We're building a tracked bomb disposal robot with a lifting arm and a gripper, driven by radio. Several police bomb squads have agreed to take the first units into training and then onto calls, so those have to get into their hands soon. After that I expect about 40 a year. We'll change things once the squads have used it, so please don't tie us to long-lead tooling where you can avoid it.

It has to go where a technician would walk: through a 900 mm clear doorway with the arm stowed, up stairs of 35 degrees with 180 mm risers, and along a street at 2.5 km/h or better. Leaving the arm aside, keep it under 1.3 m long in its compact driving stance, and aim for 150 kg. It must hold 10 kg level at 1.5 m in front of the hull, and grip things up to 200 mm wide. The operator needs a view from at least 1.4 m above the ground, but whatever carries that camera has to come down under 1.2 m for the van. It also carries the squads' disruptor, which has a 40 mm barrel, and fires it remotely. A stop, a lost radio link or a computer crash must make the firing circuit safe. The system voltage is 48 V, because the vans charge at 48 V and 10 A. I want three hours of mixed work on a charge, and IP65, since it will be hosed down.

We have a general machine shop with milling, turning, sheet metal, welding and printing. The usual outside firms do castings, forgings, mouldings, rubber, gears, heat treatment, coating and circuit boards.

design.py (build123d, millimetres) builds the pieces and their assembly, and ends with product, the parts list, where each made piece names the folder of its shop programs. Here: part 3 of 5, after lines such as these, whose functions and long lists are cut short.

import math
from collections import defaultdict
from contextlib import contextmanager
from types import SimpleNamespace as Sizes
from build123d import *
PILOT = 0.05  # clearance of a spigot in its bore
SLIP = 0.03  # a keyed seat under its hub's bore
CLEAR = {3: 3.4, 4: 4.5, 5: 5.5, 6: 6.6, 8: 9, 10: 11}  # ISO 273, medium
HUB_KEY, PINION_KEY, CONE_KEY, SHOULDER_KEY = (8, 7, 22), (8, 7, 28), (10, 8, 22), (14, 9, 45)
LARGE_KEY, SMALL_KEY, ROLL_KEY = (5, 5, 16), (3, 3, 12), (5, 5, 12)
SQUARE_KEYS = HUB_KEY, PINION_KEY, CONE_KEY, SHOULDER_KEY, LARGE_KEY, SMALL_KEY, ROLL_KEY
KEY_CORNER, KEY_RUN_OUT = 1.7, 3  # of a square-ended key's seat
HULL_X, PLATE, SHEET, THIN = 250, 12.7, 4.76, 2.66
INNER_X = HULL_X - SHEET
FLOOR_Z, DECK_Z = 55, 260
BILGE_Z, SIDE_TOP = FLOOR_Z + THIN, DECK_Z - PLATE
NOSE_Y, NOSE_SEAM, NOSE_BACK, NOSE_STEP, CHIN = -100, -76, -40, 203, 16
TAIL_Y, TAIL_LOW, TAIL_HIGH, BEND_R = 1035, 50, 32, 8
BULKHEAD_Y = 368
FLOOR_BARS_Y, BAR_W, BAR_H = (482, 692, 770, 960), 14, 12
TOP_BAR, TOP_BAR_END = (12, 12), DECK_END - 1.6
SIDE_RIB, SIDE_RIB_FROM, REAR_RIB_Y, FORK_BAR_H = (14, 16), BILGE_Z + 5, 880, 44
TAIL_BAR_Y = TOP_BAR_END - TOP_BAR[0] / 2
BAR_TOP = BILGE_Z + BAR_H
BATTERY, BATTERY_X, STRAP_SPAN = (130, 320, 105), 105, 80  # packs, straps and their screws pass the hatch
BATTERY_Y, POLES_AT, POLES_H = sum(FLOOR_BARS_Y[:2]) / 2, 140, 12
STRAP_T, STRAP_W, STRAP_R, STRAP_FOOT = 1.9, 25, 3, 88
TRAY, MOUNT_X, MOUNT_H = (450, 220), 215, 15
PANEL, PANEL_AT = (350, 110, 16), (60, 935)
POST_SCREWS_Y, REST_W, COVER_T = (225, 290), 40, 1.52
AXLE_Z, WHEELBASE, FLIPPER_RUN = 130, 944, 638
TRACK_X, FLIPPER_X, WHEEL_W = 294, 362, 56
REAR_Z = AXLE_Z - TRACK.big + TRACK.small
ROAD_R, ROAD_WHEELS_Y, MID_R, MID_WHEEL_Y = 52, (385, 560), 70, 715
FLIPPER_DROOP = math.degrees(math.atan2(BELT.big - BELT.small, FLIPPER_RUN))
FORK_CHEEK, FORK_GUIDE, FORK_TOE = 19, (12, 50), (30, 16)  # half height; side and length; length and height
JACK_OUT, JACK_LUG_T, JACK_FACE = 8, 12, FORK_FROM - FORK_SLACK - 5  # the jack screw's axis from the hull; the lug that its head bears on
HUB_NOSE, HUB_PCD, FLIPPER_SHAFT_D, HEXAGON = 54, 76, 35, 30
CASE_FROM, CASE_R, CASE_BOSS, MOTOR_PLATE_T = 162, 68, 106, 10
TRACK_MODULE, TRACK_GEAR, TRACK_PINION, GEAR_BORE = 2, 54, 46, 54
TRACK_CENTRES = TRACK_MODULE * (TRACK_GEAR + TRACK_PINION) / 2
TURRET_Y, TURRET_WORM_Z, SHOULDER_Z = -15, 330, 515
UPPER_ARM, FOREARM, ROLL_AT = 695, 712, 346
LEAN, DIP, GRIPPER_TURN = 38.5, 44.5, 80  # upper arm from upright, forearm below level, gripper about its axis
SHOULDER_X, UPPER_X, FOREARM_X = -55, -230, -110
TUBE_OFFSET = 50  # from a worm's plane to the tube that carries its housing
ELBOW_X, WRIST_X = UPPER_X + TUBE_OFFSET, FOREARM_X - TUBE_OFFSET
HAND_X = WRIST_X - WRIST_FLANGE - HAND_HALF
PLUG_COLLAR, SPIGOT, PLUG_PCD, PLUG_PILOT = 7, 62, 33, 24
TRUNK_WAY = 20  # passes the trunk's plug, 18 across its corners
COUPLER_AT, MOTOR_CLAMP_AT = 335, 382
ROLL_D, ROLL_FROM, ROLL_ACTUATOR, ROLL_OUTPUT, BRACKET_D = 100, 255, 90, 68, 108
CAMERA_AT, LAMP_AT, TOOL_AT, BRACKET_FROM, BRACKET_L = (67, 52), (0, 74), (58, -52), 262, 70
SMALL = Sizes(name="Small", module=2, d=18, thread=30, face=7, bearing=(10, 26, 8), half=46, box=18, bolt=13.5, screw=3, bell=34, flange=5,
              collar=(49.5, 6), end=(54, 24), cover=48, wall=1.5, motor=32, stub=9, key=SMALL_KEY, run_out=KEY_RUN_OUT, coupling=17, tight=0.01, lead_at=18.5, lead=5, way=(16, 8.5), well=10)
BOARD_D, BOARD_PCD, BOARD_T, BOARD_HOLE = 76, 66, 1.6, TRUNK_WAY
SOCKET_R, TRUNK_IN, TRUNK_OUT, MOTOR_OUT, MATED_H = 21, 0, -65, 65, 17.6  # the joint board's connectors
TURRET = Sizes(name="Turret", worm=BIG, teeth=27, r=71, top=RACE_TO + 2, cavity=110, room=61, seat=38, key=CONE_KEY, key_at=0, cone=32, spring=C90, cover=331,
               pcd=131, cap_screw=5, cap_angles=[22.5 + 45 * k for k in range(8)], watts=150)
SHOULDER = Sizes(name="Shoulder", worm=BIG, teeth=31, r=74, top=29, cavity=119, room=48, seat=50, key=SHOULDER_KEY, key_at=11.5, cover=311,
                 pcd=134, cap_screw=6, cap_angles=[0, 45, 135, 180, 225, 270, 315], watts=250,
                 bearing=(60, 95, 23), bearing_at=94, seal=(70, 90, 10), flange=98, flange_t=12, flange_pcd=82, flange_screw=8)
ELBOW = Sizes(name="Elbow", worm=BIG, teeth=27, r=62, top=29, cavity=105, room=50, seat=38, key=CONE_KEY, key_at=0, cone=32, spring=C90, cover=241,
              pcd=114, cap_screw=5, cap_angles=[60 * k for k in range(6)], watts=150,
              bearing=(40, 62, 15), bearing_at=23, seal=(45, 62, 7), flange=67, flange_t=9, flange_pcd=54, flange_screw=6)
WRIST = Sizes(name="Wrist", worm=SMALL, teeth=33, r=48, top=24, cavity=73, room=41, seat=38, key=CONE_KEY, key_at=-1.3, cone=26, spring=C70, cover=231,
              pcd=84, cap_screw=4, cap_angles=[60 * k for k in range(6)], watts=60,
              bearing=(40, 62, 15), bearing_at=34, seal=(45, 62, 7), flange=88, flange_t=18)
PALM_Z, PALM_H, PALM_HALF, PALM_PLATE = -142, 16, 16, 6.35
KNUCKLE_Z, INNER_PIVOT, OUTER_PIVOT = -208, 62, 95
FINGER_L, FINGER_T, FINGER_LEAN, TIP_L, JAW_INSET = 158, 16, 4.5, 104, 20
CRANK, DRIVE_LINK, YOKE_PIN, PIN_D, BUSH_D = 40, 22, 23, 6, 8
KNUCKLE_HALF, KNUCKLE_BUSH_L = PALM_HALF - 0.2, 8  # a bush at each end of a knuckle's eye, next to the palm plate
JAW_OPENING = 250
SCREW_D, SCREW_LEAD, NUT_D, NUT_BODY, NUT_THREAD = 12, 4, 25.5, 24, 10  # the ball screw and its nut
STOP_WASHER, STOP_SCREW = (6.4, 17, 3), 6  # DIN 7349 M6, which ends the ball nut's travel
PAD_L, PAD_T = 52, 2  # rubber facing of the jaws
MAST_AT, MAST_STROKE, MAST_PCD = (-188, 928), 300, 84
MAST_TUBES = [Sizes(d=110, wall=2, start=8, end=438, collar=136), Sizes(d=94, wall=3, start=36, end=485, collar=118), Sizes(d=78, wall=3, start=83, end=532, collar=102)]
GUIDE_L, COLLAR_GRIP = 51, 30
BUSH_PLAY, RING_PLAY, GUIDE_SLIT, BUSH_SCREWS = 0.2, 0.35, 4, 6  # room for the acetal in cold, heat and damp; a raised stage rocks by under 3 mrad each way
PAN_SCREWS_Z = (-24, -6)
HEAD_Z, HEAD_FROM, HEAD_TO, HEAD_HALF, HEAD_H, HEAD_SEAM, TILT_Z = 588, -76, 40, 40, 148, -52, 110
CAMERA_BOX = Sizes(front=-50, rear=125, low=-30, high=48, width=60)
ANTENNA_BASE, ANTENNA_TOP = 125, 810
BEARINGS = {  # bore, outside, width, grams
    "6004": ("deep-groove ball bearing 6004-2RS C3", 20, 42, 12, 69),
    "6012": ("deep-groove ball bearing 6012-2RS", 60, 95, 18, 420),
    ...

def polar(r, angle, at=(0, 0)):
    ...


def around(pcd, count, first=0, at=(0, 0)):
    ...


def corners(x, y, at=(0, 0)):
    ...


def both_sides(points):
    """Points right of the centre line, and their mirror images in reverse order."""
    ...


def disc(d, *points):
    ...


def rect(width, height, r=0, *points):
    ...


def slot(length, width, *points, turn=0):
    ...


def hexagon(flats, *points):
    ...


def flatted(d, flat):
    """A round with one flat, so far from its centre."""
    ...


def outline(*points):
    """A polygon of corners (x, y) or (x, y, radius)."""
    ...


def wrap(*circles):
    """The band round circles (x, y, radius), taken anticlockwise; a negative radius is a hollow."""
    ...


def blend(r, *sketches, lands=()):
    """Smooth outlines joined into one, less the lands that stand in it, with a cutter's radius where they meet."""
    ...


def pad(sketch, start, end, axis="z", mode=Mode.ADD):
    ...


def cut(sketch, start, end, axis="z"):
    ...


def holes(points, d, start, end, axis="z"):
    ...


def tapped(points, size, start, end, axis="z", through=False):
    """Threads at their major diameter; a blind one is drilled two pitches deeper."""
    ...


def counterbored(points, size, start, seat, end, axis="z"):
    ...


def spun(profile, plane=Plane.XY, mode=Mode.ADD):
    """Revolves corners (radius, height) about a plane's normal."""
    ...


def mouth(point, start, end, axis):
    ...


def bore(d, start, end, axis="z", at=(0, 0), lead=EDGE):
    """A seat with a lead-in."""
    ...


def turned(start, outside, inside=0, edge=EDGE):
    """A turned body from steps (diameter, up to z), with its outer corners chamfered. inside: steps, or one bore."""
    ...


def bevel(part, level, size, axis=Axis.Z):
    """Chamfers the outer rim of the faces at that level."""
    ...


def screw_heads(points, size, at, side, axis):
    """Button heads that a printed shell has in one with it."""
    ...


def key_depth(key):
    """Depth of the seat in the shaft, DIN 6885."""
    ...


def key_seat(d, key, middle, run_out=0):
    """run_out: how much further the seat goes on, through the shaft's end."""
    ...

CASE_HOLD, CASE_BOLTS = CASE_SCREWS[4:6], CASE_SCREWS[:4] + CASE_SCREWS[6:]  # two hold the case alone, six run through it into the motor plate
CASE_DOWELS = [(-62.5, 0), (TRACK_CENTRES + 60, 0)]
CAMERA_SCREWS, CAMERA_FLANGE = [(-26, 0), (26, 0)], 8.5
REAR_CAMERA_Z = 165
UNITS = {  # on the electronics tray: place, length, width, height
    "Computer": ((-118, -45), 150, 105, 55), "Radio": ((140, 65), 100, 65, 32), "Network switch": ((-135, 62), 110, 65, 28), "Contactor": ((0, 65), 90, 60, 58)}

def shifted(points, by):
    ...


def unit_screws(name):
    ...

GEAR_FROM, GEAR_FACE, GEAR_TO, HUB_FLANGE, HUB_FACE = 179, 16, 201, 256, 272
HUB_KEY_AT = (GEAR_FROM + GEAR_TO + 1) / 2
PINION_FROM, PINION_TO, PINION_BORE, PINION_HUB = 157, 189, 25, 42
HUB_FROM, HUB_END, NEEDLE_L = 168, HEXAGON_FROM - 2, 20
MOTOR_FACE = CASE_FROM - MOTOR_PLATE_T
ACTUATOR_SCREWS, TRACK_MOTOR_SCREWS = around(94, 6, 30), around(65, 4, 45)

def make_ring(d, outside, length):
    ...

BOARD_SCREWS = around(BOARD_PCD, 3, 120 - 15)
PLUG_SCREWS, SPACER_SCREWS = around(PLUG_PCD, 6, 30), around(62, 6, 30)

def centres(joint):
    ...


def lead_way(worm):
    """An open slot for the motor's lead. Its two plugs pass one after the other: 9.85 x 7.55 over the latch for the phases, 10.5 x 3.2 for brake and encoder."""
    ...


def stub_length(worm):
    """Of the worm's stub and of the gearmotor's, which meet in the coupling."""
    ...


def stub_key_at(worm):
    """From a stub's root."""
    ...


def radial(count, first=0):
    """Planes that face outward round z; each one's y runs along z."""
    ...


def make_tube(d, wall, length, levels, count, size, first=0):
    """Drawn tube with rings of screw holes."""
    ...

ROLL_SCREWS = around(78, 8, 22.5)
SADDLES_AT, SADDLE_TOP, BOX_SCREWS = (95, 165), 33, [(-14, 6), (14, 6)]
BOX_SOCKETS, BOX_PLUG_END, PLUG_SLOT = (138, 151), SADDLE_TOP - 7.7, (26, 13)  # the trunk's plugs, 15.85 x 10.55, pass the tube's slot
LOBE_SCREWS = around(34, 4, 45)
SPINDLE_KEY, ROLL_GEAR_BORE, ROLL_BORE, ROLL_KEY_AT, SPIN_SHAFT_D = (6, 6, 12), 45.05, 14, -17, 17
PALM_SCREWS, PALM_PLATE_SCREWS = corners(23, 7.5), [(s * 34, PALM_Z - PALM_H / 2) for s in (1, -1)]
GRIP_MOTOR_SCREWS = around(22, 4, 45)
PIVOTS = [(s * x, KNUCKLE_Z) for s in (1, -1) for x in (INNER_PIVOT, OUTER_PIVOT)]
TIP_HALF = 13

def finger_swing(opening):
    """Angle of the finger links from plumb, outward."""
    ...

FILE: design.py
CRANK_SET = 8  # the crank is level when the links stand so far out


def crank_pin(swing):
    return polar(CRANK, 180 + swing - CRANK_SET, (INNER_PIVOT, KNUCKLE_Z))


def yoke_level(swing):
    x, z = crank_pin(swing)
    return z + math.sqrt(DRIVE_LINK ** 2 - (x - YOKE_PIN) ** 2)


YOKE_Z, YOKE_SHUT, YOKE_OPEN = yoke_level(-FINGER_LEAN), yoke_level(finger_swing(0)), yoke_level(finger_swing(JAW_OPENING))


def make_palm_block():
    with BuildPart() as part:
        pad(rect(82, 2 * PALM_HALF, 1), PALM_Z - PALM_H, PALM_Z)
        holes([(0, 0)], NUT_D + 1.5, PALM_Z, PALM_Z - PALM_H)
        counterbored(PALM_SCREWS, 5, PALM_Z - PALM_H, PALM_Z - 11, PALM_Z)
        tapped(PALM_PLATE_SCREWS, 5, PALM_HALF, -PALM_HALF, "y", through=True)
    return part.part


def make_palm_plate():
    """Flat, in the gripper's (x, z)."""
    with BuildPart() as part:
        pad(outline(*both_sides([(OUTER_PIVOT + 26, KNUCKLE_Z - 10, 7), (44, PALM_Z - 0.5, 4)])), 0, PALM_PLATE)
        cut(slot(26, 12, (-10, -198), (10, -198), turn=90), 0, PALM_PLATE)
        holes(corners(18, 8, (0, -164)), 8.5, 0, PALM_PLATE)
        holes([(-52, -188), (52, -188)], 14, 0, PALM_PLATE)
        holes(PALM_PLATE_SCREWS, CLEAR[5], 0, PALM_PLATE)
        holes(PIVOTS, PIN_D, 0, PALM_PLATE)
    return part.part


def finger_eyes(extra=()):
    pad(disc(13), -KNUCKLE_HALF, KNUCKLE_HALF)
    holes([(0, 0), (0, -FINGER_L), *extra], BUSH_D, PALM_HALF, -PALM_HALF)


def make_inner_link():
    """Hangs from its pivot; the crank points to the middle."""
    pin = polar(CRANK, 180 - CRANK_SET)
    with BuildPart() as part:
        pad(outline((9, 10, 9), (pin[0] - 8, pin[1] + 7, 7), (pin[0] - 8, pin[1] - 8, 7), (-14, -16, 12), (-7.5, -70, 200), (-7.5, -FINGER_L - 7.5, 7), (7.5, -FINGER_L - 7.5, 7)), -FINGER_T / 2, FINGER_T / 2)
        finger_eyes([pin])
        holes([(0, -y) for y in range(65, FINGER_L - 15, 15)], 4.5, -FINGER_T / 2, FINGER_T / 2)
    return part.part

def make_outer_link():
    with BuildPart() as part:
        pad(blend(10.5, disc(15, (0, 0), (0, -FINGER_L)), rect(10, FINGER_L, 0, (0, -FINGER_L / 2))), -FINGER_T / 2, FINGER_T / 2)
        finger_eyes()
    return part.part


def make_fingertip():
    """From the inner link's lower pin. The jaw and the spur above it face -x."""
    span = OUTER_PIVOT - INNER_PIVOT
    with BuildPart() as part:
        pad(outline((PAD_T - JAW_INSET, -TIP_L, 1), (-JAW_INSET + 10, -TIP_L, 3), (-1, -46, 30), (16, -8, 12), (span + 8, -8, 7), (span + 8, 8, 7), (-9, 8, 6),
                    (-13, 32, 2), (-JAW_INSET + 1, 32, 2), (-JAW_INSET + 1, 4, 6), (-13, -22, 20), (PAD_T - JAW_INSET, -48, 6)), -TIP_HALF, TIP_HALF)
        cut(rect(100, FINGER_T + 0.4, 0, (10, 0)), 32, -11, "y")
        holes([(0, 0), (span, 0)], PIN_D, TIP_HALF, -TIP_HALF)
    return part.part


def make_jaw_pad():
    with BuildPart() as part:
        pad(rect(PAD_L, 2 * TIP_HALF, 2), 0, PAD_T)
    return part.part


def make_yoke():
    """M20 x 1 for the ball nut."""
    with BuildPart() as part:
        pad(blend(3.5, disc(30), rect(2 * YOKE_PIN + 13, FINGER_T, 1)), -NUT_THREAD, 7)
        holes([(0, 0)], 20, 7, -NUT_THREAD)
        cut(disc(NUT_D + 0.5), 7, 0)
        holes([(-YOKE_PIN, 0), (YOKE_PIN, 0)], BUSH_D, FINGER_T / 2, -FINGER_T / 2, "y")
    return part.part


def make_drive_link():
    with BuildPart() as part:
        pad(slot(DRIVE_LINK + 13, 13, (DRIVE_LINK / 2, 0)), 0, SHEET)
        holes([(0, 0), (DRIVE_LINK, 0)], PIN_D, 0, SHEET)
    return part.part


def make_pin(half):
    """Headed, with a groove for a DIN 6799 clip of size 5."""
    with BuildPart() as part:
        turned(-half - 2.6, [(PIN_D - 0.04, -half - 1), (5, -half - 0.2), (PIN_D - 0.04, half), (10, half + 2)], edge=0)
        bevel(part, -half - 2.6, 0.4)
        bevel(part, half + 2, 0.4)
    return part.part


def make_palm_pin():
    return make_pin(PALM_HALF + PALM_PLATE)


def make_finger_pin():
    return make_pin(TIP_HALF)


# ================================================================ mast: z up from the deck
LIFT_SCREWS, HEAD_ACTUATOR_SCREWS, HEAD_OUTPUT_SCREWS = around(38, 4, 45), around(49, 4, 45), around(21, 4, 45)
HEAD_SEAL, MAST_FLOOR, WIPER_T = (30, 40, 7), 11, 1.5
CARRIER_T, CARRIER_THREAD, LIFT_LEAD = 14, 36, 6
CONVERTER_X, CONVERTER_SCREWS = -48, [(-25, 0), (25, 0)]
SHELL_SCREWS, END_COVER_SCREWS = [(-60, 4), (10, 4)], [(-60, 60), (-60, 116)]
UPRIGHT_SCREWS = [(HEAD_TO - 3.5, 55), (HEAD_TO - 3.5, 105)]  # they draw the shell on its gasket
HEAD_INNER, HEAD_CORNER, HEAD_PLATE_T = HEAD_HALF - 3, 11, 10  # base and upright follow the shell's inside at 0.3
HEAD_GASKET_T, HEAD_REBATE, HEAD_GASKET_OUT = 3, 2, 1.3  # the shell squeezes the gaskets from 3.3 wide to 2.3
MAST_CABLE_Y, STAGE_SCREWS_Z = 30, 8
DRAIN, DRAIN_Z, DRAIN_D = radial(1, 210)[0], MAST_FLOOR + 2.3, 4.5  # at floor level, for what gets past the wipers


def mast_bore(stage):
    return MAST_TUBES[stage].d - 2 * MAST_TUBES[stage].wall


def make_mast_foot():
    with BuildPart() as part:
        turned(0, [(122, 8), (mast_bore(0) - 0.4, 34)], [(22, MAST_FLOOR), (70, 34)], edge=1)
        counterbored(around(MAST_PCD, 6), 6, 34, 14, 0)
        holes(LIFT_SCREWS, CLEAR[5], 0, MAST_FLOOR)
        holes([(0, MAST_CABLE_Y)], 7, 0, MAST_FLOOR)
        holes([(0, DRAIN_Z)], DRAIN_D, mast_bore(0) / 2, 33, DRAIN)
        for plane in radial(3, 30):
            tapped([(0, 22)], 6, mast_bore(0) / 2, 33, plane, through=True)
    return part.part


def bush_screw_holes(tube):
    for plane in radial(BUSH_SCREWS):
        holes([(0, tube.end - tube.start - COLLAR_GRIP / 2)], CLEAR[6], tube.d / 2, tube.d / 2 - tube.wall - 2, plane)


def make_lower_mast_tube():
    tube = MAST_TUBES[0]
    with BuildPart() as part:
        add(make_tube(tube.d, tube.wall, tube.end - tube.start, [14], 3, 6, 30))
        holes([(0, DRAIN_Z - tube.start)], DRAIN_D, tube.d / 2, 33, DRAIN)
        bush_screw_holes(tube)
    return part.part


def make_sliding_tube(stage):
    """A guide screw in the collar below runs in its groove."""
    tube = MAST_TUBES[stage]
    guide = MAST_TUBES[stage - 1].end + 7 - tube.start
    with BuildPart() as part:
        add(make_tube(tube.d, tube.wall, tube.end - tube.start, [STAGE_SCREWS_Z], 3, 4, 30))
        cut(slot(MAST_STROKE + 16, 6.2, (0, guide - MAST_STROKE / 2 - 2), turn=90), tube.d / 2, tube.d / 2 - 1.5, "y")
        if tube is not MAST_TUBES[-1]:
            bush_screw_holes(tube)
    return part.part


def make_middle_mast_tube():
    return make_sliding_tube(1)


def make_top_mast_tube():
    return make_sliding_tube(2)


def collar_screws(tube, levels, count, first=0):
    for plane in radial(count, first):
        tapped([(0, z) for z in levels], 6, tube.collar / 2, tube.d / 2 - 1, plane, through=True)


def make_collar(stage):
    """From the top of its tube; holds the guide bush and the wiper in. Three set screws hold it on the tube, six reach through to the bush."""
    tube, inner = MAST_TUBES[stage], MAST_TUBES[stage + 1]
    with BuildPart() as part:
        turned(-COLLAR_GRIP, [(tube.collar, 12), (inner.d + 10, 17)], [(tube.d + 0.3, 2 + WIPER_T), (inner.d + 1.5, 17)], edge=1)
        collar_screws(tube, [-COLLAR_GRIP / 2], 3, 30)
        collar_screws(tube, [-COLLAR_GRIP / 2], BUSH_SCREWS)
        tapped([(0, 7)], 6, tube.collar / 2, inner.d / 2, "y", through=True)
    return part.part


def make_lower_collar():
    return make_collar(0)


def make_middle_collar():
    return make_collar(1)


def bush_d(stage):
    return mast_bore(stage) - 0.4


def slit(d, start, end):
    """Lets an acetal guide follow its tube, whatever the temperature."""
    cut(rect(GUIDE_SLIT, d, 0, (0, d / 2)), start, end)


def make_guide_bush(stage):
    """Slit: the collar's six screws centre it, close it on the sliding tube and take up its wear."""
    with BuildPart() as part:
        turned(-GUIDE_L, [(bush_d(stage), 0), (MAST_TUBES[stage].d - 1, 2)], MAST_TUBES[stage + 1].d + BUSH_PLAY)
        slit(MAST_TUBES[stage].d, -GUIDE_L, 2)
    return part.part


def make_lower_guide_bush():
    return make_guide_bush(0)


def make_middle_guide_bush():
    return make_guide_bush(1)


def make_wiper(stage):
    """Hugs the sliding tube; its tongue fills the guide groove."""
    r = MAST_TUBES[stage + 1].d / 2
    with BuildPart() as part:
        pad(disc(MAST_TUBES[stage].d) - disc(2 * r - 0.3), 0, WIPER_T)
        pad(rect(6.1, 5, 0.5, (0, r + 1.05)), 0, WIPER_T)
    return part.part


def make_lower_wiper():
    return make_wiper(0)


def make_middle_wiper():
    return make_wiper(1)


def make_carrier(stage):
    """Ties a sliding tube to its stage of the lift, which is screwed into the M36 x 1.5."""
    with BuildPart() as part:
        turned(0, [(mast_bore(stage) - 0.4, CARRIER_T)], CARRIER_THREAD)
        holes([(0, MAST_CABLE_Y)], 7, 0, CARRIER_T)
        holes(around((mast_bore(stage) + CARRIER_THREAD) / 2, 6), (mast_bore(stage) - CARRIER_THREAD) / 2 - 7, 0, CARRIER_T)
        for plane in radial(3, 30):
            tapped([(0, STAGE_SCREWS_Z)], 4, mast_bore(stage) / 2, mast_bore(stage) / 2 - 9, plane)
    return part.part


def make_middle_carrier():
    return make_carrier(1)


def make_top_carrier():
    return make_carrier(2)


def make_guide_ring(stage):
    """Slit, and sprung on the foot of a sliding tube, where the heads of the carrier's screws hold it. It runs in the honed bore and stops on the bush above."""
    with BuildPart() as part:
        turned(0, [(mast_bore(stage - 1) - RING_PLAY, GUIDE_L)], MAST_TUBES[stage].d)
        slit(mast_bore(stage - 1), 0, GUIDE_L)
        for plane in radial(3, 30):
            holes([(0, STAGE_SCREWS_Z)], HEADS["Cap"][4][0] + 0.1, mast_bore(stage - 1) / 2, mast_bore(stage) / 2, plane)
    return part.part


def make_middle_guide_ring():
    return make_guide_ring(1)


def make_top_guide_ring():
    return make_guide_ring(2)


def make_pan_housing():
    tube = MAST_TUBES[2]
    top = HEAD_Z - tube.end - 2
    with BuildPart() as part:
        turned(-COLLAR_GRIP, [(tube.collar, 8), (76, top)], [(tube.d + 0.3, 0), (70, top - 10), (HEAD_SEAL[1], top)], edge=1)
        collar_screws(tube, PAN_SCREWS_Z, 6)
        counterbored(HEAD_ACTUATOR_SCREWS, 3, top, top - 6, top - 10)
    return part.part


def base_outline(out=0):
    """In the head's (x, y), so much larger on the three sides that the shell covers."""
    end, half, r = HEAD_FROM + 3 - out, HEAD_INNER + out, HEAD_CORNER + out
    return outline((end, -half, r), (HEAD_TO, -half), (HEAD_TO, half), (end, half, r))


def upright_outline(out=0):
    """The same in the head's (y, z)."""
    return outline(*both_sides([(HEAD_INNER + out, HEAD_PLATE_T), (HEAD_INNER + out, HEAD_H - 3 + out, HEAD_CORNER + out)]))


def gasket_band(edge):
    return edge(HEAD_GASKET_OUT) - edge(-HEAD_REBATE)


def make_head_base():
    top = HEAD_PLATE_T
    with BuildPart() as part:
        pad(base_outline(), 0, top)
        cut(gasket_band(base_outline), top, top - HEAD_GASKET_T)
        holes(HEAD_OUTPUT_SCREWS, CLEAR[4], top, 0)
        holes([(0, 0)], 32, top, 8)
        holes([(0, 0)], 12.5, top, 0)
        tapped([(CONVERTER_X, y) for y, _ in CONVERTER_SCREWS], 3, top, top - 6)
        counterbored([(HEAD_TO - 5, s * 26) for s in (1, -1)], 4, 0, 6, top)
        for side in (1, -1):
            tapped(SHELL_SCREWS, 3, side * HEAD_INNER, side * (HEAD_INNER - 7), "y")
    return part.part


def make_head_upright():
    """Flat, in the head's (y, z)."""
    with BuildPart() as part:
        pad(upright_outline(), 0, HEAD_PLATE_T)
        cut(gasket_band(upright_outline), 0, HEAD_GASKET_T)
        bore(HEAD_SEAL[1], HEAD_PLATE_T, 0, at=(0, TILT_Z))
        counterbored(shifted(HEAD_ACTUATOR_SCREWS, (0, TILT_Z)), 3, HEAD_PLATE_T, 4, 0)
        tapped([(s * 26, 5) for s in (1, -1)], 4, HEAD_PLATE_T, HEAD_PLATE_T + 10, "y")
        for side in (1, -1):
            tapped([(z, x - HEAD_TO + HEAD_PLATE_T) for x, z in UPRIGHT_SCREWS], 3, side * HEAD_INNER, side * (HEAD_INNER - 7), "x")
    return part.part


def make_head_gasket(edge):
    """Bonded in its plate's rebate. The upright's stands on the base's, so that the two seal the shell's whole rim."""
    with BuildPart() as part:
        pad(gasket_band(edge), 0, HEAD_GASKET_T)
    return part.part


def make_base_gasket():
    return make_head_gasket(base_outline)


def make_upright_gasket():
    return make_head_gasket(upright_outline)


def make_head_shell():
    """Open below and toward the upright; the pod behind is an empty bay."""
    def body(inset, end):
        with BuildPart() as solid:
            pad(rect(end - HEAD_FROM - inset, 2 * (HEAD_HALF - inset), 0, ((end + HEAD_FROM + inset) / 2, 0)), 0, HEAD_H - inset)
            fillet([e for e in solid.edges() if e.center().Z > 1 and e.center().X < end - 1], 14 - inset)
            pad(rect(64 - 2 * inset, 100 - 2 * inset, 10 - inset, (HEAD_TO - 44, HEAD_HALF + 30)), 42 + inset, 124 - inset)
        return solid.part

    with BuildPart() as part:
        add(body(0, HEAD_TO))
        add(body(2.7, HEAD_TO + 2), mode=Mode.SUBTRACT)
        cut(rect(1.2, HEAD_H - 14, 0, (HEAD_SEAM, HEAD_H / 2 - 7)), -HEAD_HALF, 0.8 - HEAD_HALF, "y")
        holes(SHELL_SCREWS + UPRIGHT_SCREWS, CLEAR[3], -HEAD_HALF, HEAD_HALF, "y")
        screw_heads(END_COVER_SCREWS, 3, -HEAD_HALF, -1, "y")  # the end cover is in one with the shell
        holes([(-18, 84), *around(22, 4, 45, (-18, 84)), *around(46, 6, 0, (-18, 84))], 7, -HEAD_HALF, 1.2 - HEAD_HALF, "y")
    return part.part


def camera_outline(inset, r):
    box = CAMERA_BOX
    return rect(box.rear - box.front - 2 * inset, box.high - box.low - 2 * inset, r, ((box.front + box.rear) / 2, (box.low + box.high) / 2))


CAMERA_MID = ((CAMERA_BOX.front + CAMERA_BOX.rear) / 2, (CAMERA_BOX.low + CAMERA_BOX.high) / 2)
CAMERA_LID_SCREWS = corners((CAMERA_BOX.rear - CAMERA_BOX.front) / 2 - 4.5, (CAMERA_BOX.high - CAMERA_BOX.low) / 2 - 4.5, CAMERA_MID)
LENS_Z, ZOOM_SCREWS, HEAD_LAMP_SCREWS = 34, (30, 80), (20, 46)
BEZEL_SCREWS = corners(26, 20)


def make_camera_box():
    """In the head's (y, z) from the tilt axis; z runs away from the upright."""
    box = CAMERA_BOX
    with BuildPart() as part:
        pad(camera_outline(0, 4), 0, box.width)
        cut(camera_outline(3.5, 12), box.width, 4)
        holes(HEAD_OUTPUT_SCREWS, CLEAR[4], 0, 4)
        holes([(0, 0)], 12.5, 0, 4)
        bore(44, box.front, box.front + 2, "x", (CAMERA_MID[1], LENS_Z), 0.3)
        holes([(CAMERA_MID[1], LENS_Z)], 34, box.front, box.front + 4, "x")
        tapped(shifted(BEZEL_SCREWS, (CAMERA_MID[1], LENS_Z)), 3, box.front, box.front + 5, "x", through=True)
        holes([(x, LENS_Z) for x in ZOOM_SCREWS], CLEAR[3], box.low, box.low + 4, "y")
        tapped([(14, z) for z in HEAD_LAMP_SCREWS], 3, box.high, box.high - 4, "y", through=True)
        tapped(CAMERA_LID_SCREWS, 3, box.width, box.width - 7)
        holes([(-15, 33)], 5.5, box.high, box.high - 4, "y")
    return part.part


def make_camera_bezel():
    """Frames the window, and holds its rim."""
    with BuildPart() as part:
        pad(rect(64, 50, 4), 0, COVER_T)
        holes([(0, 0)], 40, 0, COVER_T)
        holes(BEZEL_SCREWS, CLEAR[3], 0, COVER_T)
    return part.part


def make_camera_lid():
    with BuildPart() as part:
        pad(camera_outline(0, 4), 0, 3)
        bevel(part, 3, 1)
        holes(CAMERA_LID_SCREWS, CLEAR[3], 3, 0)
    return part.part


# ================================================================ bought parts, to their catalogue sizes
HEADS = {"Cap": {3: (5.5, 3), 4: (7, 4), 5: (8.5, 5), 6: (10, 6), 8: (13, 8)}, "Button": {3: (5.7, 1.65), 4: (7.6, 2.2), 5: (9.5, 2.75), 6: (10.5, 3.3), 8: (14, 4.4)},
         "Hexagon": {6: (10, 4)}}
KEY_SIZES = {"Cap": {3: 2.5, 4: 3, 5: 4, 6: 5, 8: 6}, "Button": {3: 2, 4: 2.5, 5: 3, 6: 4, 8: 5}, "Flush": {5: 3, 6: 4}, "Set": {5: 2.5, 6: 3}}
STANDARDS = {"Cap": "ISO4762", "Button": "ISO7380", "Flush": "ISO10642", "Set": "ISO4026", "Hexagon": "ISO4017"}
GEARMOTOR_L = {250: 235, 150: 195, 60: 175}
HEAD_ACTUATOR_L, HEAD_OUTPUT = 60, 12
LIFT_L, GRIP_MOTOR_TOP, LOBE_UNIT_L = 115, 28, 135


def make_screw(kind, size, length):
    r, tip = size / 2, min(0.12 * size, 0.6)
    shank = [(0, -length), (r - tip, -length), (r, tip - length)]
    d, top = HEADS.get(kind, {}).get(size, (2.24 * size, 0))
    head = {"Cap": [(r, 0), (d / 2, 0), (d / 2, 0.9 * top), (0.45 * d, top)], "Button": [(r, 0), (d / 2, 0), (d / 2, 0.15 * top), (0.42 * d, 0.55 * top), (0.27 * d, top)],
            "Flush": [(r, r - d / 2), (d / 2, 0)], "Set": [(r, 0)], "Hexagon": [(r, top)]}[kind]
    with BuildPart() as part:
        spun([*shank, *head, (0, top)])
        if kind == "Hexagon":
            pad(hexagon(d), 0, top)
        else:
            cut(hexagon(KEY_SIZES[kind][size]), top, top - 0.35 * size)
    return part.part


def make_nut():
    with BuildPart() as part:
        pad(hexagon(10) - disc(6), 0, 5.2)
    return part.part


def race(number):
    _, inside, outside, _, _ = BEARINGS[number]
    return inside + (0.32 if number == "6004" else 0.45) * (outside - inside)


def make_inner_ring(number):
    return make_ring(BEARINGS[number][1], race(number), BEARINGS[number][3])


def make_outer_ring(number):
    return make_ring(race(number) + 0.1, *BEARINGS[number][2:4])


def make_lip_seal(shaft, seat, width):
    with BuildPart() as part:
        spun([(seat / 2 - 2, 0), (seat / 2 + 0.04, 0), (seat / 2 + 0.04, width), (shaft / 2 + 0.6, width), (shaft / 2 + 0.03, 2), (shaft / 2 + 1, 1), (shaft / 2 + 2.5, 1),
              (shaft / 2 + 2.5, width - 2), (seat / 2 - 2, width - 2)])
    return part.part


def make_locknut(thread, outside, height):
    with BuildPart() as part:
        turned(-height, [(outside, 0)], thread, edge=0.3)
        holes(around(outside, 4), 2.5, -height, 0)
    return part.part


def make_key(key):
    with BuildPart() as part:
        pad(rect(key[0], key[2]) if key in SQUARE_KEYS else slot(key[2], key[0], turn=90), 0, key[1], "x")
    return part.part


def make_disc_spring(spring):
    """At its fitted height, standing on its inner edge."""
    inner, outer, rise = spring.bore / 2, spring.d / 2, spring.fitted - spring.t
    with BuildPart() as part:
        spun([(inner, 0), (inner + 1, 0), (outer, rise), (outer, spring.fitted), (outer - 1, spring.fitted), (inner, spring.t)])
    return part.part


def make_dowel():
    with BuildPart() as part:
        turned(0, [(5.012, 16)])  # m6
    return part.part


def make_standoff(length):
    with BuildPart() as part:
        pad(hexagon(5.5), 0, length)
        pad(disc(3), -4, 0)
        holes([(0, 0)], 3, length, length - 5.5)
    return part.part


def make_e_clip():
    with BuildPart() as part:
        pad(disc(11) - disc(5) - outline((0, 2.2), (2, 2.2), (6, 4), (6, -4), (2, -2.2), (0, -2.2)), 0, 0.7)
    return part.part


def make_joint_board():
    with BuildPart() as part:
        pad(disc(BOARD_D), 0, BOARD_T)
        holes([(0, 0)], BOARD_HOLE, 0, BOARD_T)
        holes([(x, -y) for x, y in BOARD_SCREWS], 3.2, 0, BOARD_T)
    return part.part


def make_gearmotor(worm, watts):
    """From its flange: planetary gear, motor, brake, encoder."""
    length = GEARMOTOR_L[watts]
    with BuildPart() as part:
        turned(-2, [(worm.bearing[1] - 5 - PILOT, 0), (worm.cover - 2 * worm.wall - 0.6, worm.flange), (worm.motor, 0.35 * length), (worm.motor - 2, 0.75 * length),
                    (worm.motor, 0.9 * length), (worm.motor - 6, length)], [(worm.stub + 4.1, 15), (0, length)])
        holes(corners(worm.bolt, worm.bolt), CLEAR[worm.screw], 0, worm.flange)
        cut(lead_way(worm), 0, worm.flange)
        pad(rect(10, 8, 2, (0, worm.motor / 2 + 2)), 0.78 * length, 0.88 * length)
    return part.part


def make_gearmotor_shaft(worm):
    with BuildPart() as part:
        turned(-4 - stub_length(worm), [(worm.stub - 0.02, -4), (worm.stub + 4, 14.9)])
        key_seat(worm.stub, worm.key, -4 - stub_key_at(worm), -worm.run_out)
    return part.part


def make_track_motor():
    """From its mounting face: planetary gear, bevel head, then motor and brake along x."""
    with BuildPart() as part:
        turned(-134, [(81, 0), (50 - PILOT, 4)], [(0, -20), (30.1, 4)], edge=2)
        pad(disc(70, (0, -94)), 0, 60, "x")
        pad(rect(78, 78, 12, (0, -94)), 60, 175, "x")
        pad(disc(72, (0, -94)), 175, 215, "x")
        holes(TRACK_MOTOR_SCREWS, 6, 0, -14)
    return part.part


def make_track_motor_shaft():
    shoulder, end = PINION_FROM - MOTOR_FACE, PINION_TO - 0.3 - MOTOR_FACE
    with BuildPart() as part:
        turned(-19.9, [(30, shoulder), (PINION_BORE - SLIP, end)])
        key_seat(PINION_BORE, PINION_KEY, (PINION_FROM + PINION_TO) / 2 - MOTOR_FACE, KEY_RUN_OUT)
        holes([(0, 0)], 8, end, end - 18)
    return part.part


def make_flipper_actuator():
    with BuildPart() as part:
        turned(-134, [(84, -104), (100, -50), (110, 0), (70 - PILOT, 4)], [(0, -24), (56.1, 4)], edge=1.5)
        holes(ACTUATOR_SCREWS, 6, 0, -14)
    return part.part


def make_flipper_output():
    with BuildPart() as part:
        turned(-23.9, [(56, 8.8)])
        cut(hexagon(HEXAGON), 8.8, -16)
    return part.part


def make_roll_actuator():
    with BuildPart() as part:
        turned(0, [(ROLL_ACTUATOR, 80)], [(TRUNK_WAY, 58), (ROLL_OUTPUT + 0.1, 80)])
        holes(ROLL_SCREWS, 5, 0, 11)
    return part.part


def make_roll_output():
    with BuildPart() as part:
        turned(58.1, [(ROLL_OUTPUT, 83)], [(TRUNK_WAY, 80), (PLUG_PILOT, 83)])
        holes(PLUG_SCREWS, 6, 83, 70)
    return part.part


def make_head_actuator():
    with BuildPart() as part:
        turned(-HEAD_ACTUATOR_L, [(56, 0)], [(12, -8), (36.1, 0)])
        holes(HEAD_ACTUATOR_SCREWS, 3, 0, -8)
    return part.part


def make_head_output():
    with BuildPart() as part:
        turned(-7.9, [(36, 1), (HEAD_SEAL[0], HEAD_OUTPUT)], 12)
        holes(HEAD_OUTPUT_SCREWS, 4, HEAD_OUTPUT, 2)
    return part.part


def make_lobe_unit(shaft):
    with BuildPart() as part:
        turned(-3, [(24 - PILOT, 0), (42, 60), (40, LOBE_UNIT_L)], [(shaft + 0.1, 10), (0, LOBE_UNIT_L)] if shaft else 0)
        holes(LOBE_SCREWS, 4, 0, 10)
    return part.part


def make_spin_motor_shaft():
    with BuildPart() as part:
        turned(-24.5, [(ROLL_BORE - SLIP, -11), (SPIN_SHAFT_D, 9.9)])
        key_seat(ROLL_BORE, ROLL_KEY, ROLL_KEY_AT)
    return part.part


def make_grip_motor():
    with BuildPart() as part:
        turned(-2, [(14 - PILOT, 0), (32, 45), (30, GRIP_MOTOR_TOP + 106)], [(6.1, 10), (0, GRIP_MOTOR_TOP + 106)])
        holes(GRIP_MOTOR_SCREWS, 3, 0, 8)
    return part.part


def make_grip_motor_shaft():
    with BuildPart() as part:
        pad(disc(6), -8, 9.9)
        pad(flatted(6, 2.5), -22, -8)
    return part.part


def make_ball_screw():
    """The thread runs out at the lower end, over which the nut goes on."""
    end = YOKE_OPEN - NUT_THREAD
    with BuildPart() as part:
        turned(end, [(SCREW_D, PALM_Z - 3), (18, PALM_Z), (12 + SMALL.tight, PALM_Z + 15.5), (10, -118)], edge=0.3)
        cut(flatted(6.04, 2.52), -118, -129)
        holes([(0, 0)], STOP_SCREW, end, end + 10)
    return part.part


def make_ball_nut():
    with BuildPart() as part:
        turned(-NUT_THREAD, [(20, 0), (NUT_D, NUT_BODY)], SCREW_D + 0.06, edge=0.2)
    return part.part


def make_slip_ring():
    with BuildPart() as part:
        turned(-36, [(22, -6), (36, 0)], [(8.1, -26), (0, 0)])
        holes([(-14, 0), (14, 0)], 3, 0, -6)
    return part.part


def make_slip_ring_rotor():
    with BuildPart() as part:
        turned(-46, [(8, -26.1)])
    return part.part


def make_lift_drive():
    """Gearmotor and standing screw; the motor's splined shaft runs up inside it."""
    with BuildPart() as part:
        turned(-LIFT_L, [(46, -45), (50, 0), (22 - PILOT, 8), (16, 400)])
        holes(LIFT_SCREWS, 5, 0, -11)
    return part.part


def make_lift_screw():
    """Hollow, with opposite threads inside and outside. Turned by the splined shaft, it climbs the standing screw."""
    with BuildPart() as part:
        turned(2, [(28, 18), (36, 28), (28, 405)], 16.1)
    return part.part


def make_lift_stage(stage):
    """Neither turns: the middle stage is the thrust bearing on the hollow screw's foot, the top stage the nut that climbs that screw."""
    with BuildPart() as part:
        turned(0, [(CARRIER_THREAD, CARRIER_T), (42, 36)], [(28.1, 17.95), (36.1, 28.05), (28.1, 36)] if stage == 1 else 28.1)
    return part.part


def make_battery():
    width, length, height = BATTERY
    straps = [(0, s * (FLOOR_BARS_Y[1] - FLOOR_BARS_Y[0]) / 2) for s in (1, -1)]
    with BuildPart() as part:
        pad(rect(width, height, 6, (0, height / 2)), -length / 2, length / 2, "y")
        for _, y in straps:
            cut(rect(width + 2, height, 0, (0, height / 2 + 1)) - rect(width - 2, 2 * height - 4, 5), y - STRAP_W / 2 - 0.2, y + STRAP_W / 2 + 0.2, "y")
        pad(rect(40, 20, 3, (0, POLES_AT)), height, height + POLES_H)
    return part.part


def make_box_unit(length, width, height, screws, hole, plate=3):
    """A finned case on a mounting plate."""
    with BuildPart() as part:
        pad(rect(length + 28, width, 3), 0, plate)
        pad(rect(length, width, 3), plate, height)
        cut(rect(3, width, 0, *[(x, 0) for x in range(12 - length // 2, length // 2 - 8, 12)]), height, height - 4)
        holes(screws, hole, 0, plate)
    return part.part


def make_tray_unit(name):
    return make_box_unit(*UNITS[name][1:], unit_screws(name), CLEAR[4])


def make_rubber_mount():
    with BuildPart() as part:
        turned(-10, [(6, 0), (20, MOUNT_H)], [(0, 6), (6, MOUNT_H)])
    return part.part


def make_drive_camera(hole):
    with BuildPart() as part:
        pad(rect(64, 34, 6), -CAMERA_FLANGE, 0)
        pad(rect(34, 34, 3), -24, -CAMERA_FLANGE)
        turned(0, [(24, 3.5)], [(0, 2.5), (14, 3.5)])
        holes(CAMERA_SCREWS, hole, 0, -CAMERA_FLANGE)
    return part.part


def make_speaker():
    with BuildPart() as part:
        turned(-12, [(24, -5), (40, 0)], [(0, -2), (33, 0)])
    return part.part


def make_range_sensor():
    with BuildPart() as part:
        turned(-34, [(18, 0), (22, 2)], [(0, 1), (14, 2)])
    return part.part


def make_panel_part(d, body, *head, flutes=None):
    """A threaded barrel through the switch panel, with a head of steps (diameter, up to z). flutes: from and to which z its widest step has them."""
    with BuildPart() as part:
        turned(-body, [(d - 2, -16), (d, 0), *head], edge=1.5)
        if flutes:
            holes(around(max(head)[0] + 4, 8), 8, *flutes)
    return part.part


def make_whip():
    length = ANTENNA_TOP - DECK_Z - PANEL[2] - ANTENNA_BASE
    with BuildPart() as part:
        turned(-14, [(12, 0), (19, length - 16), (23, length)], edge=1)
    return part.part


def make_pane(d, thickness):
    with BuildPart() as part:
        pad(disc(d), 0, thickness)
    return part.part


def make_arm_camera():
    with BuildPart() as part:
        turned(-70, [(46, -62), (54, BRACKET_L), (68, BRACKET_L + 18)], [(0, BRACKET_L + 12), (38, BRACKET_L + 16), (58, BRACKET_L + 18)], edge=1.5)
    return part.part


def make_arm_lamp():
    with BuildPart() as part:
        turned(-50, [(30, BRACKET_L), (46, BRACKET_L + 8)], [(0, BRACKET_L + 6), (38, BRACKET_L + 8)], edge=1)
    return part.part


def make_range_finder():
    with BuildPart() as part:
        pad(wrap((0, 0, 19), (15, 42, 4), (-15, 42, 4)), -36, -2)
        holes([(0, 0)], 30, -36, -2)
        holes([(-8, 34), (8, 34)], 11, -2, -4)
    return part.part


def make_breather():
    with BuildPart() as part:
        turned(-8, [(8, 0), (12, 9), (17, 18)], [(4, 12), (0, 18)], edge=1)
    return part.part


def make_mast_grommet(length):
    with BuildPart() as part:
        turned(0, [(7, length), (9.5, length + 1)], 3, edge=0.3)
    return part.part


def make_connector(ways):
    """Upright header with its keyed plug and latch."""
    length = 1.5 * ways + 3.65
    with BuildPart() as part:
        pad(rect(length, 7.4), 0, 9.9)
        pad(rect(length - 2.8, 8.3), 9.9, MATED_H)
        pad(rect(3.4, 2.8, 0, (0, 5)), 6, MATED_H)
    return part.part


def make_row_connector(ways):
    """The same in a single row."""
    length = 3 * ways + 3.65
    with BuildPart() as part:
        pad(rect(length, 4.4), 0, 9.9)
        pad(rect(length - 2.8, 4.8), 9.9, MATED_H)
        pad(rect(3.4, 3.1, 0, (0, 3.6)), 6, MATED_H)
    return part.part


def make_feedback_connector():
    """Upright header of seven ways at 1.25, with its keyed plug."""
    with BuildPart() as part:
        pad(rect(10.5, 3.2), 0, 4.2)
        pad(rect(9.3, 2.6), 4.2, 5.7)
    return part.part


def make_firing_box():
    """In the forearm's frame, with four binding posts on top, and between them the safety key that shorts them.
    The trunk's two plugs stand out of the sockets in its underside."""
    rear, front = SADDLES_AT[0], SADDLES_AT[1] + 12
    with BuildPart() as part:
        pad(rect(46, front - rear, 3, (0, (rear + front) / 2)), SADDLE_TOP, SADDLE_TOP + 3, "y")
        pad(outline((SADDLE_TOP + 3, rear + 11), (SADDLE_TOP + 38, rear + 16, 4), (SADDLE_TOP + 38, front - 11, 4), (SADDLE_TOP + 3, front - 11)), -23, 23, "x")
        pad(disc(10, *corners(11, 14, (0, (rear + front) / 2 + 2))), SADDLE_TOP + 38, SADDLE_TOP + 58, "y")
        pad(disc(12, (0, (rear + front) / 2 + 2)), SADDLE_TOP + 38, SADDLE_TOP + 46, "y")
        pad(rect(12, 3, 1, (0, (rear + front) / 2 + 2)), SADDLE_TOP + 46, SADDLE_TOP + 62, "y")
        for z, latch in zip(BOX_SOCKETS, (-5, 5)):
            pad(rect(15.85, 8.3, 0, (0, z)) + rect(3.4, 2.8, 0, (0, z + latch)), SADDLE_TOP, BOX_PLUG_END, "y")
        holes([p for z in SADDLES_AT for p in shifted(BOX_SCREWS, (0, z))], CLEAR[4], SADDLE_TOP, SADDLE_TOP + 3, "y")
    return part.part


def make_zoom_camera():
    floor = CAMERA_BOX.low + 3.5
    with BuildPart() as part:
        pad(rect(100, 60, 3, (52, floor + 30)), 12, 56)
        pad(disc(42, (CAMERA_MID[1], LENS_Z)), CAMERA_BOX.front + 6, 2, "x")
        holes([(x, LENS_Z) for x in ZOOM_SCREWS], 3, floor, floor + 7, "y")
    return part.part


def make_head_lamp():
    roof = CAMERA_BOX.high
    with BuildPart() as part:
        pad(rect(62, 40, 3, (-11, 33)), roof, roof + 3, "y")
        pad(rect(38, 58, 16, (roof + 21, 33)), -44, 4, "x")
        holes([(roof + 21, z) for z in HEAD_LAMP_SCREWS], 22, -44, -41, "x")
        holes([(14, z) for z in HEAD_LAMP_SCREWS], CLEAR[3], roof, roof + 3, "y")
    return part.part


# ================================================================ where each copy stands, in the order of assembly
places, bodies = defaultdict(list), defaultdict(list, hull=[])
order, joins, joints, couples, drives, loops, stops = [], [], [], [], [], [], []
benches = [order]
UP, DOWN, OUT = (0, 0, 1), (0, 0, -1), (1, 0, 0)
FLIP = Rot(180, 0, 0)


def frame(origin, z, x):
    return Location(Plane(origin, x, z))


def level(z):
    return Pos(0, 0, z)


def point(place, at=(0, 0, 0)):
    return [round(v, 4) for v in (place * Pos(*at)).position]


def heading(place, way=UP):
    return [round(v, 6) for v in (place * Pos(*way)).position - place.position]


UPPER_WAY, FOREARM_WAY = Vector(0, *polar(1, 90 + LEAN)), Vector(0, *polar(1, 180 + DIP))
UPPER = frame((UPPER_X, TURRET_Y, SHOULDER_Z), UPPER_WAY, OUT)
ELBOW_AT = point(UPPER, (0, 0, UPPER_ARM))[1:]
FORE = frame((FOREARM_X, *ELBOW_AT), FOREARM_WAY, OUT)
WRIST_AT = point(FORE, (0, 0, FOREARM))[1:]
TURRET.place = frame((0, TURRET_Y, TURRET_WORM_Z), UP, (0, 1, 0))
SHOULDER.place = frame((SHOULDER_X, TURRET_Y, SHOULDER_Z), (-1, 0, 0), (0, 1, 0))
ELBOW.place = frame((ELBOW_X, *ELBOW_AT), OUT, -UPPER_WAY)
WRIST.place = frame((WRIST_X, *WRIST_AT), (-1, 0, 0), -FOREARM_WAY)

TURRET.angle, SHOULDER.angle, ELBOW.angle, WRIST.angle = 0, -90 - LEAN, 270 + DIP - LEAN, 90 + DIP  # of the next link, in the joint's frame
STAY = UPPER * level(MOTOR_CLAMP_AT) * Rot(0, 0, math.degrees(math.atan2(centres(ELBOW), TUBE_OFFSET)))
HAND = Pos(HAND_X, *WRIST_AT)
GRIPPER = HAND * Rot(0, 0, GRIPPER_TURN)
MAST = Pos(*MAST_AT, DECK_Z)
HEAD = MAST * level(HEAD_Z)
TILT = HEAD * frame((HEAD_TO - HEAD_PLATE_T, 0, TILT_Z), OUT, (0, 1, 0))
NOSE = frame((0, NOSE_Y, 0), (0, -1, 0), OUT)
TAIL = frame((0, TAIL_Y - THIN, REAR_CAMERA_Z), (0, 1, 0), OUT)
TRAY_TOP = Pos(0, sum(FLOOR_BARS_Y[2:]) / 2, BAR_TOP + MOUNT_H + SHEET)
PANEL_TOP = Pos(*PANEL_AT, DECK_Z + PANEL[2])
WORLD = Location()
SIDES = {"left": 1, "right": -1}


def copy_of(name, body, place):
    places[name].append(place)
    bodies[body].append(f"{name}-{len(places[name])}")
    return bodies[body][-1]


def step(copies, place, way, travel, **how):
    benches[-1].append({"put": copies, **({} if "path" in how or "in_place" in how else {"from": heading(place, way), "travel": travel}), **how})


def put(name, body, place, way=UP, travel=60, join=None, to=(), **how):
    """One copy, brought in along way (in its own frame), and joined to other copies."""
    copy = copy_of(name, body, place)
    step([copy], place, way, travel, **how)
    joins.extend([copy, other, join] for other in ([to] if isinstance(to, str) else to))
    return copy


def put_unit(parts, place, way=UP, travel=60):
    """The parts (name, body) of one bought unit, in one step."""
    copies = [copy_of(name, body, place) for name, body in parts]
    step(copies, place, way, travel)
    return copies


def bearing(number, still, turning, place, way=UP, travel=60):
    return put_unit([(f"Bearing {number} outer ring", still), (f"Bearing {number} inner ring", turning)], place, way, travel)


def seat(rings, housing, shaft):
    joins.extend([[rings[0], housing, "press"], [rings[1], shaft, "press"]])


def screws(kind, size, length, body, place, points, at, side=1, axis="z", **how):
    """Screws whose heads bear at that level and look along side x axis."""
    name, spots = f"{kind} screw M{size}x{length}", [place * Location(mouth(p, at, at + side, axis)) for p in points]
    step([copy_of(name, body, spot) for spot in spots], spots[0], UP, length + 2, **how)


def radial_screws(kind, size, length, body, place, d, z, count, first=0):
    for plane in radial(count, first):
        screws(kind, size, length, body, place, [(0, z)], d / 2, axis=plane)


def key_in(key, d, middle, body, place, shaft, **how):
    """A key is tight in its P9 seat; both are drawn at the nominal width"""
    put("Key {}x{}x{}".format(*key), body, place * Pos(d / 2 - key_depth(key), 0, middle), OUT, 12, "press", shaft, **how)


def key_pair(key, d, middle, body, place, shaft):
    for turn in (0, 180):
        key_in(key, d, middle, body, place * Rot(0, 0, turn), shaft)


def lip_seal(size, body, place, housing):
    put("Lip seal {}x{}x{}".format(*size), body, place, join="press", to=housing)


@contextmanager
def group(name, place, way=UP, travel=100, **how):
    """What is built aside, and then goes in as one."""
    benches.append([])
    yield
    steps = benches.pop()
    benches[-1].append({"group": name, "steps": steps})
    step([f"@{name}"], place, way, travel, **how)


def hinge(name, on, moves, place, way=UP, **more):
    joints.append({"name": name, "type": "hinge", "on": on, "moves": moves, "at": point(place), "axis": heading(place, way), **more})


def drive(joint, by, rated, peak, speed):
    drives.append({"joint": joint, "by": by, "rated": rated, "peak": peak, "speed": speed, "brake": True})


def board_on_standoffs(name, body, floor, points, length, sockets, flip=False):
    """sockets: (place on the free face, ways)."""
    face = floor * level(length + BOARD_T)
    step([copy_of(f"Standoff M3x{length}", body, floor * Pos(x, y)) for x, y in points], floor, UP, 10)
    with group(f"{name.lower()} {len(places[name]) + 1}", floor, travel=45):
        board = put(name, body, face * FLIP if flip else floor * level(length))
        for place, ways in sockets:
            put(f"Connector {ways}-way", body, face * place, travel=10, join="solder", to=board)
    screws("Cap", 3, 6, body, floor, points, length + BOARD_T)


def weld_hull():
    """TIG fillet welds, before paint."""
    belly = put("Belly", "hull", WORLD)
    for y in FLOOR_BARS_Y:
        put("Floor bar", "hull", Pos(0, y, BILGE_Z), join="weld", to=belly)
    bulkhead = put("Bulkhead", "hull", frame((0, BULKHEAD_Y + PLATE / 2, 0), (0, -1, 0), OUT), (0, 1, 0), join="weld", to=belly)
    plates = []
    for name, side in SIDES.items():
        with group(f"{name} side", WORLD, (side, 0, 0)):
            plates.append(put("Side plate", "hull", frame((INNER_X if side > 0 else -HULL_X, 0, 0), OUT, (0, 1, 0)), join="weld", to=[belly, bulkhead]))
            top_bar = put("Top bar", "hull", Pos(side * (INNER_X - TOP_BAR[0] / 2), 0, SIDE_TOP - TOP_BAR[1] / 2), join="weld", to=plates[-1])
            inside = Pos(side * (INNER_X - SIDE_RIB[0] / 2), 0)
            ribs = [put("Side rib", "hull", inside * Pos(0, y), (-side, 0, 0), join="weld", to=[plates[-1], top_bar]) for y in (*ROAD_WHEELS_Y, MID_WHEEL_Y, REAR_RIB_Y)]
            put("Fork bar", "hull", inside, (-side, 0, 0), join="weld", to=[plates[-1], *ribs[-2:]])
            put("Jack lug", "hull", frame((side * HULL_X, WHEELBASE + JACK_FACE - JACK_LUG_T, REAR_Z), (0, 1, 0), (side, 0, 0)), OUT, join="weld", to=plates[-1])
            for edge in (1, -1):
                half, length = FORK_GUIDE[0] / 2, FORK_GUIDE[1]
                put("Fork guide", "hull", Pos(side * (HULL_X + half), WHEELBASE - length / 2, REAR_Z + edge * (FORK_CHEEK + 0.4 + half)), (side, 0, 0), join="weld", to=plates[-1])
    put("Tail bar", "hull", Pos(0, TAIL_BAR_Y, SIDE_TOP - TOP_BAR[1] / 2), join="weld", to=["Top bar-1", "Top bar-2", belly])
    put("Nose frame", "hull", WORLD, (0, -1, 0), join="weld", to=[belly, *plates])


def front_axle(name, side):
    axle, wheel, flipper, pinion = frame((0, 0, AXLE_Z), (side, 0, 0), (0, 1, 0)), f"{name} wheel", f"{name} flipper", f"{name} pinion"
    lowered = lambda inward: [[-side * inward, 0, 0], [0, 34, 0], [0, 0, 220]]
    case = put("Drive case", "hull", axle, path=lowered(40))
    screws("Button", 6, 16, "hull", axle, CASE_HOLD, HULL_X)
    outer = bearing("6012", "hull", wheel, axle * level(226))
    lip_seal((65, 95, 10), "hull", axle * level(244), case)
    with group(f"{name} hub", axle):
        hub = put("Wheel hub", wheel, axle)
        put("Needle bearing", wheel, axle * level(HUB_FROM), DOWN, join="press", to=hub)
        put("Needle bearing", wheel, axle * level(HUB_END - NEEDLE_L), join="press", to=hub)
    put("Hub spacer", wheel, axle * level(216), DOWN, 70)
    inner = bearing("6911", "hull", wheel, axle * level(GEAR_TO + 2), DOWN)
    seat(outer, case, hub)
    seat(inner, case, hub)
    for turned_axle in (axle, axle * Rot(0, 0, 180)):
        key_in(HUB_KEY, GEAR_BORE, HUB_KEY_AT, wheel, turned_axle, hub, path=[heading(turned_axle, (12, 0, 0)), heading(axle, (0, 0, -50))])
    gear = put("Track gear", wheel, axle, path=lowered(44))
    put("Locknut M52", wheel, axle * level(GEAR_FROM), DOWN, 25)
    put("Thrust washer", flipper, axle * level(165.1), DOWN, 20)
    put("Flipper shaft", flipper, axle * Rot(0, 0, -side * FLIPPER_DROOP), DOWN, 240)
    yield
    face = axle * level(MOTOR_FACE)
    motor_axis = axle * Pos(TRACK_CENTRES, 0) * Rot(0, 0, 180 / TRACK_PINION)
    with group(f"{name} motors", axle, path=lowered(35)):
        plate = put("Motor plate", "hull", axle)
        for x, y in CASE_DOWELS:
            put("Dowel 5x16", "hull", axle * Pos(x, y, CASE_FROM - 8), UP, 20, "press", plate)
        actuator = [copy_of("Flipper actuator", "hull", face), copy_of("Flipper output", flipper, face * Rot(0, 0, -side * FLIPPER_DROOP))]
        step(actuator, face, DOWN, 30)
        with group(f"{name} track motor", face, DOWN, 50):
            motor = [copy_of("Track motor", "hull", face * Pos(TRACK_CENTRES, 0)), copy_of("Track motor shaft", pinion, motor_axis * level(MOTOR_FACE))]
            step(motor, face, DOWN, 50)
            key_pair(PINION_KEY, PINION_BORE, (PINION_FROM + PINION_TO) / 2, pinion, motor_axis, motor[1])
        screws("Cap", 6, 20, "hull", axle, ACTUATOR_SCREWS + shifted(TRACK_MOTOR_SCREWS, (TRACK_CENTRES, 0)), CASE_FROM)
        driver = put("Track pinion", pinion, motor_axis)
        put("Hub washer", pinion, motor_axis * level(PINION_TO))
        screws("Button", 8, 16, pinion, motor_axis, [(0, 0)], PINION_TO + 3)
    screws("Cap", 6, 100, "hull", axle, CASE_BOLTS, HULL_X)
    hinge(f"{name} track", "hull", wheel, axle, (0, 0, side))
    hinge(pinion, "hull", pinion, motor_axis, (0, 0, side))
    hinge(flipper, "hull", flipper, axle, (0, 0, side))
    couples.append({"follows": pinion, "drive": f"{name} track", "ratio": -TRACK_GEAR / TRACK_PINION, "between": [driver, gear]})
    drive(f"{name} track", motor, 115, 230, 440)
    drive(flipper, actuator, 250, 400, 15)


def idler(piece, axle_piece, body, place):
    wheel = put(piece, body, place)
    rings = [bearing("6004", body, "hull", place * level(-WHEEL_W / 2), DOWN, 20)]
    axle = put(axle_piece, "hull", place, DOWN)
    put("Axle spacer", "hull", place * level(12 - WHEEL_W / 2))
    rings.append(bearing("6004", body, "hull", place * level(WHEEL_W / 2 - 12), UP, 20))
    put("End washer", "hull", place * level(WHEEL_W / 2))
    for pair in rings:
        seat(pair, wheel, axle)
    hinge(body, "hull", body, Pos(place.position), OUT)
    return wheel
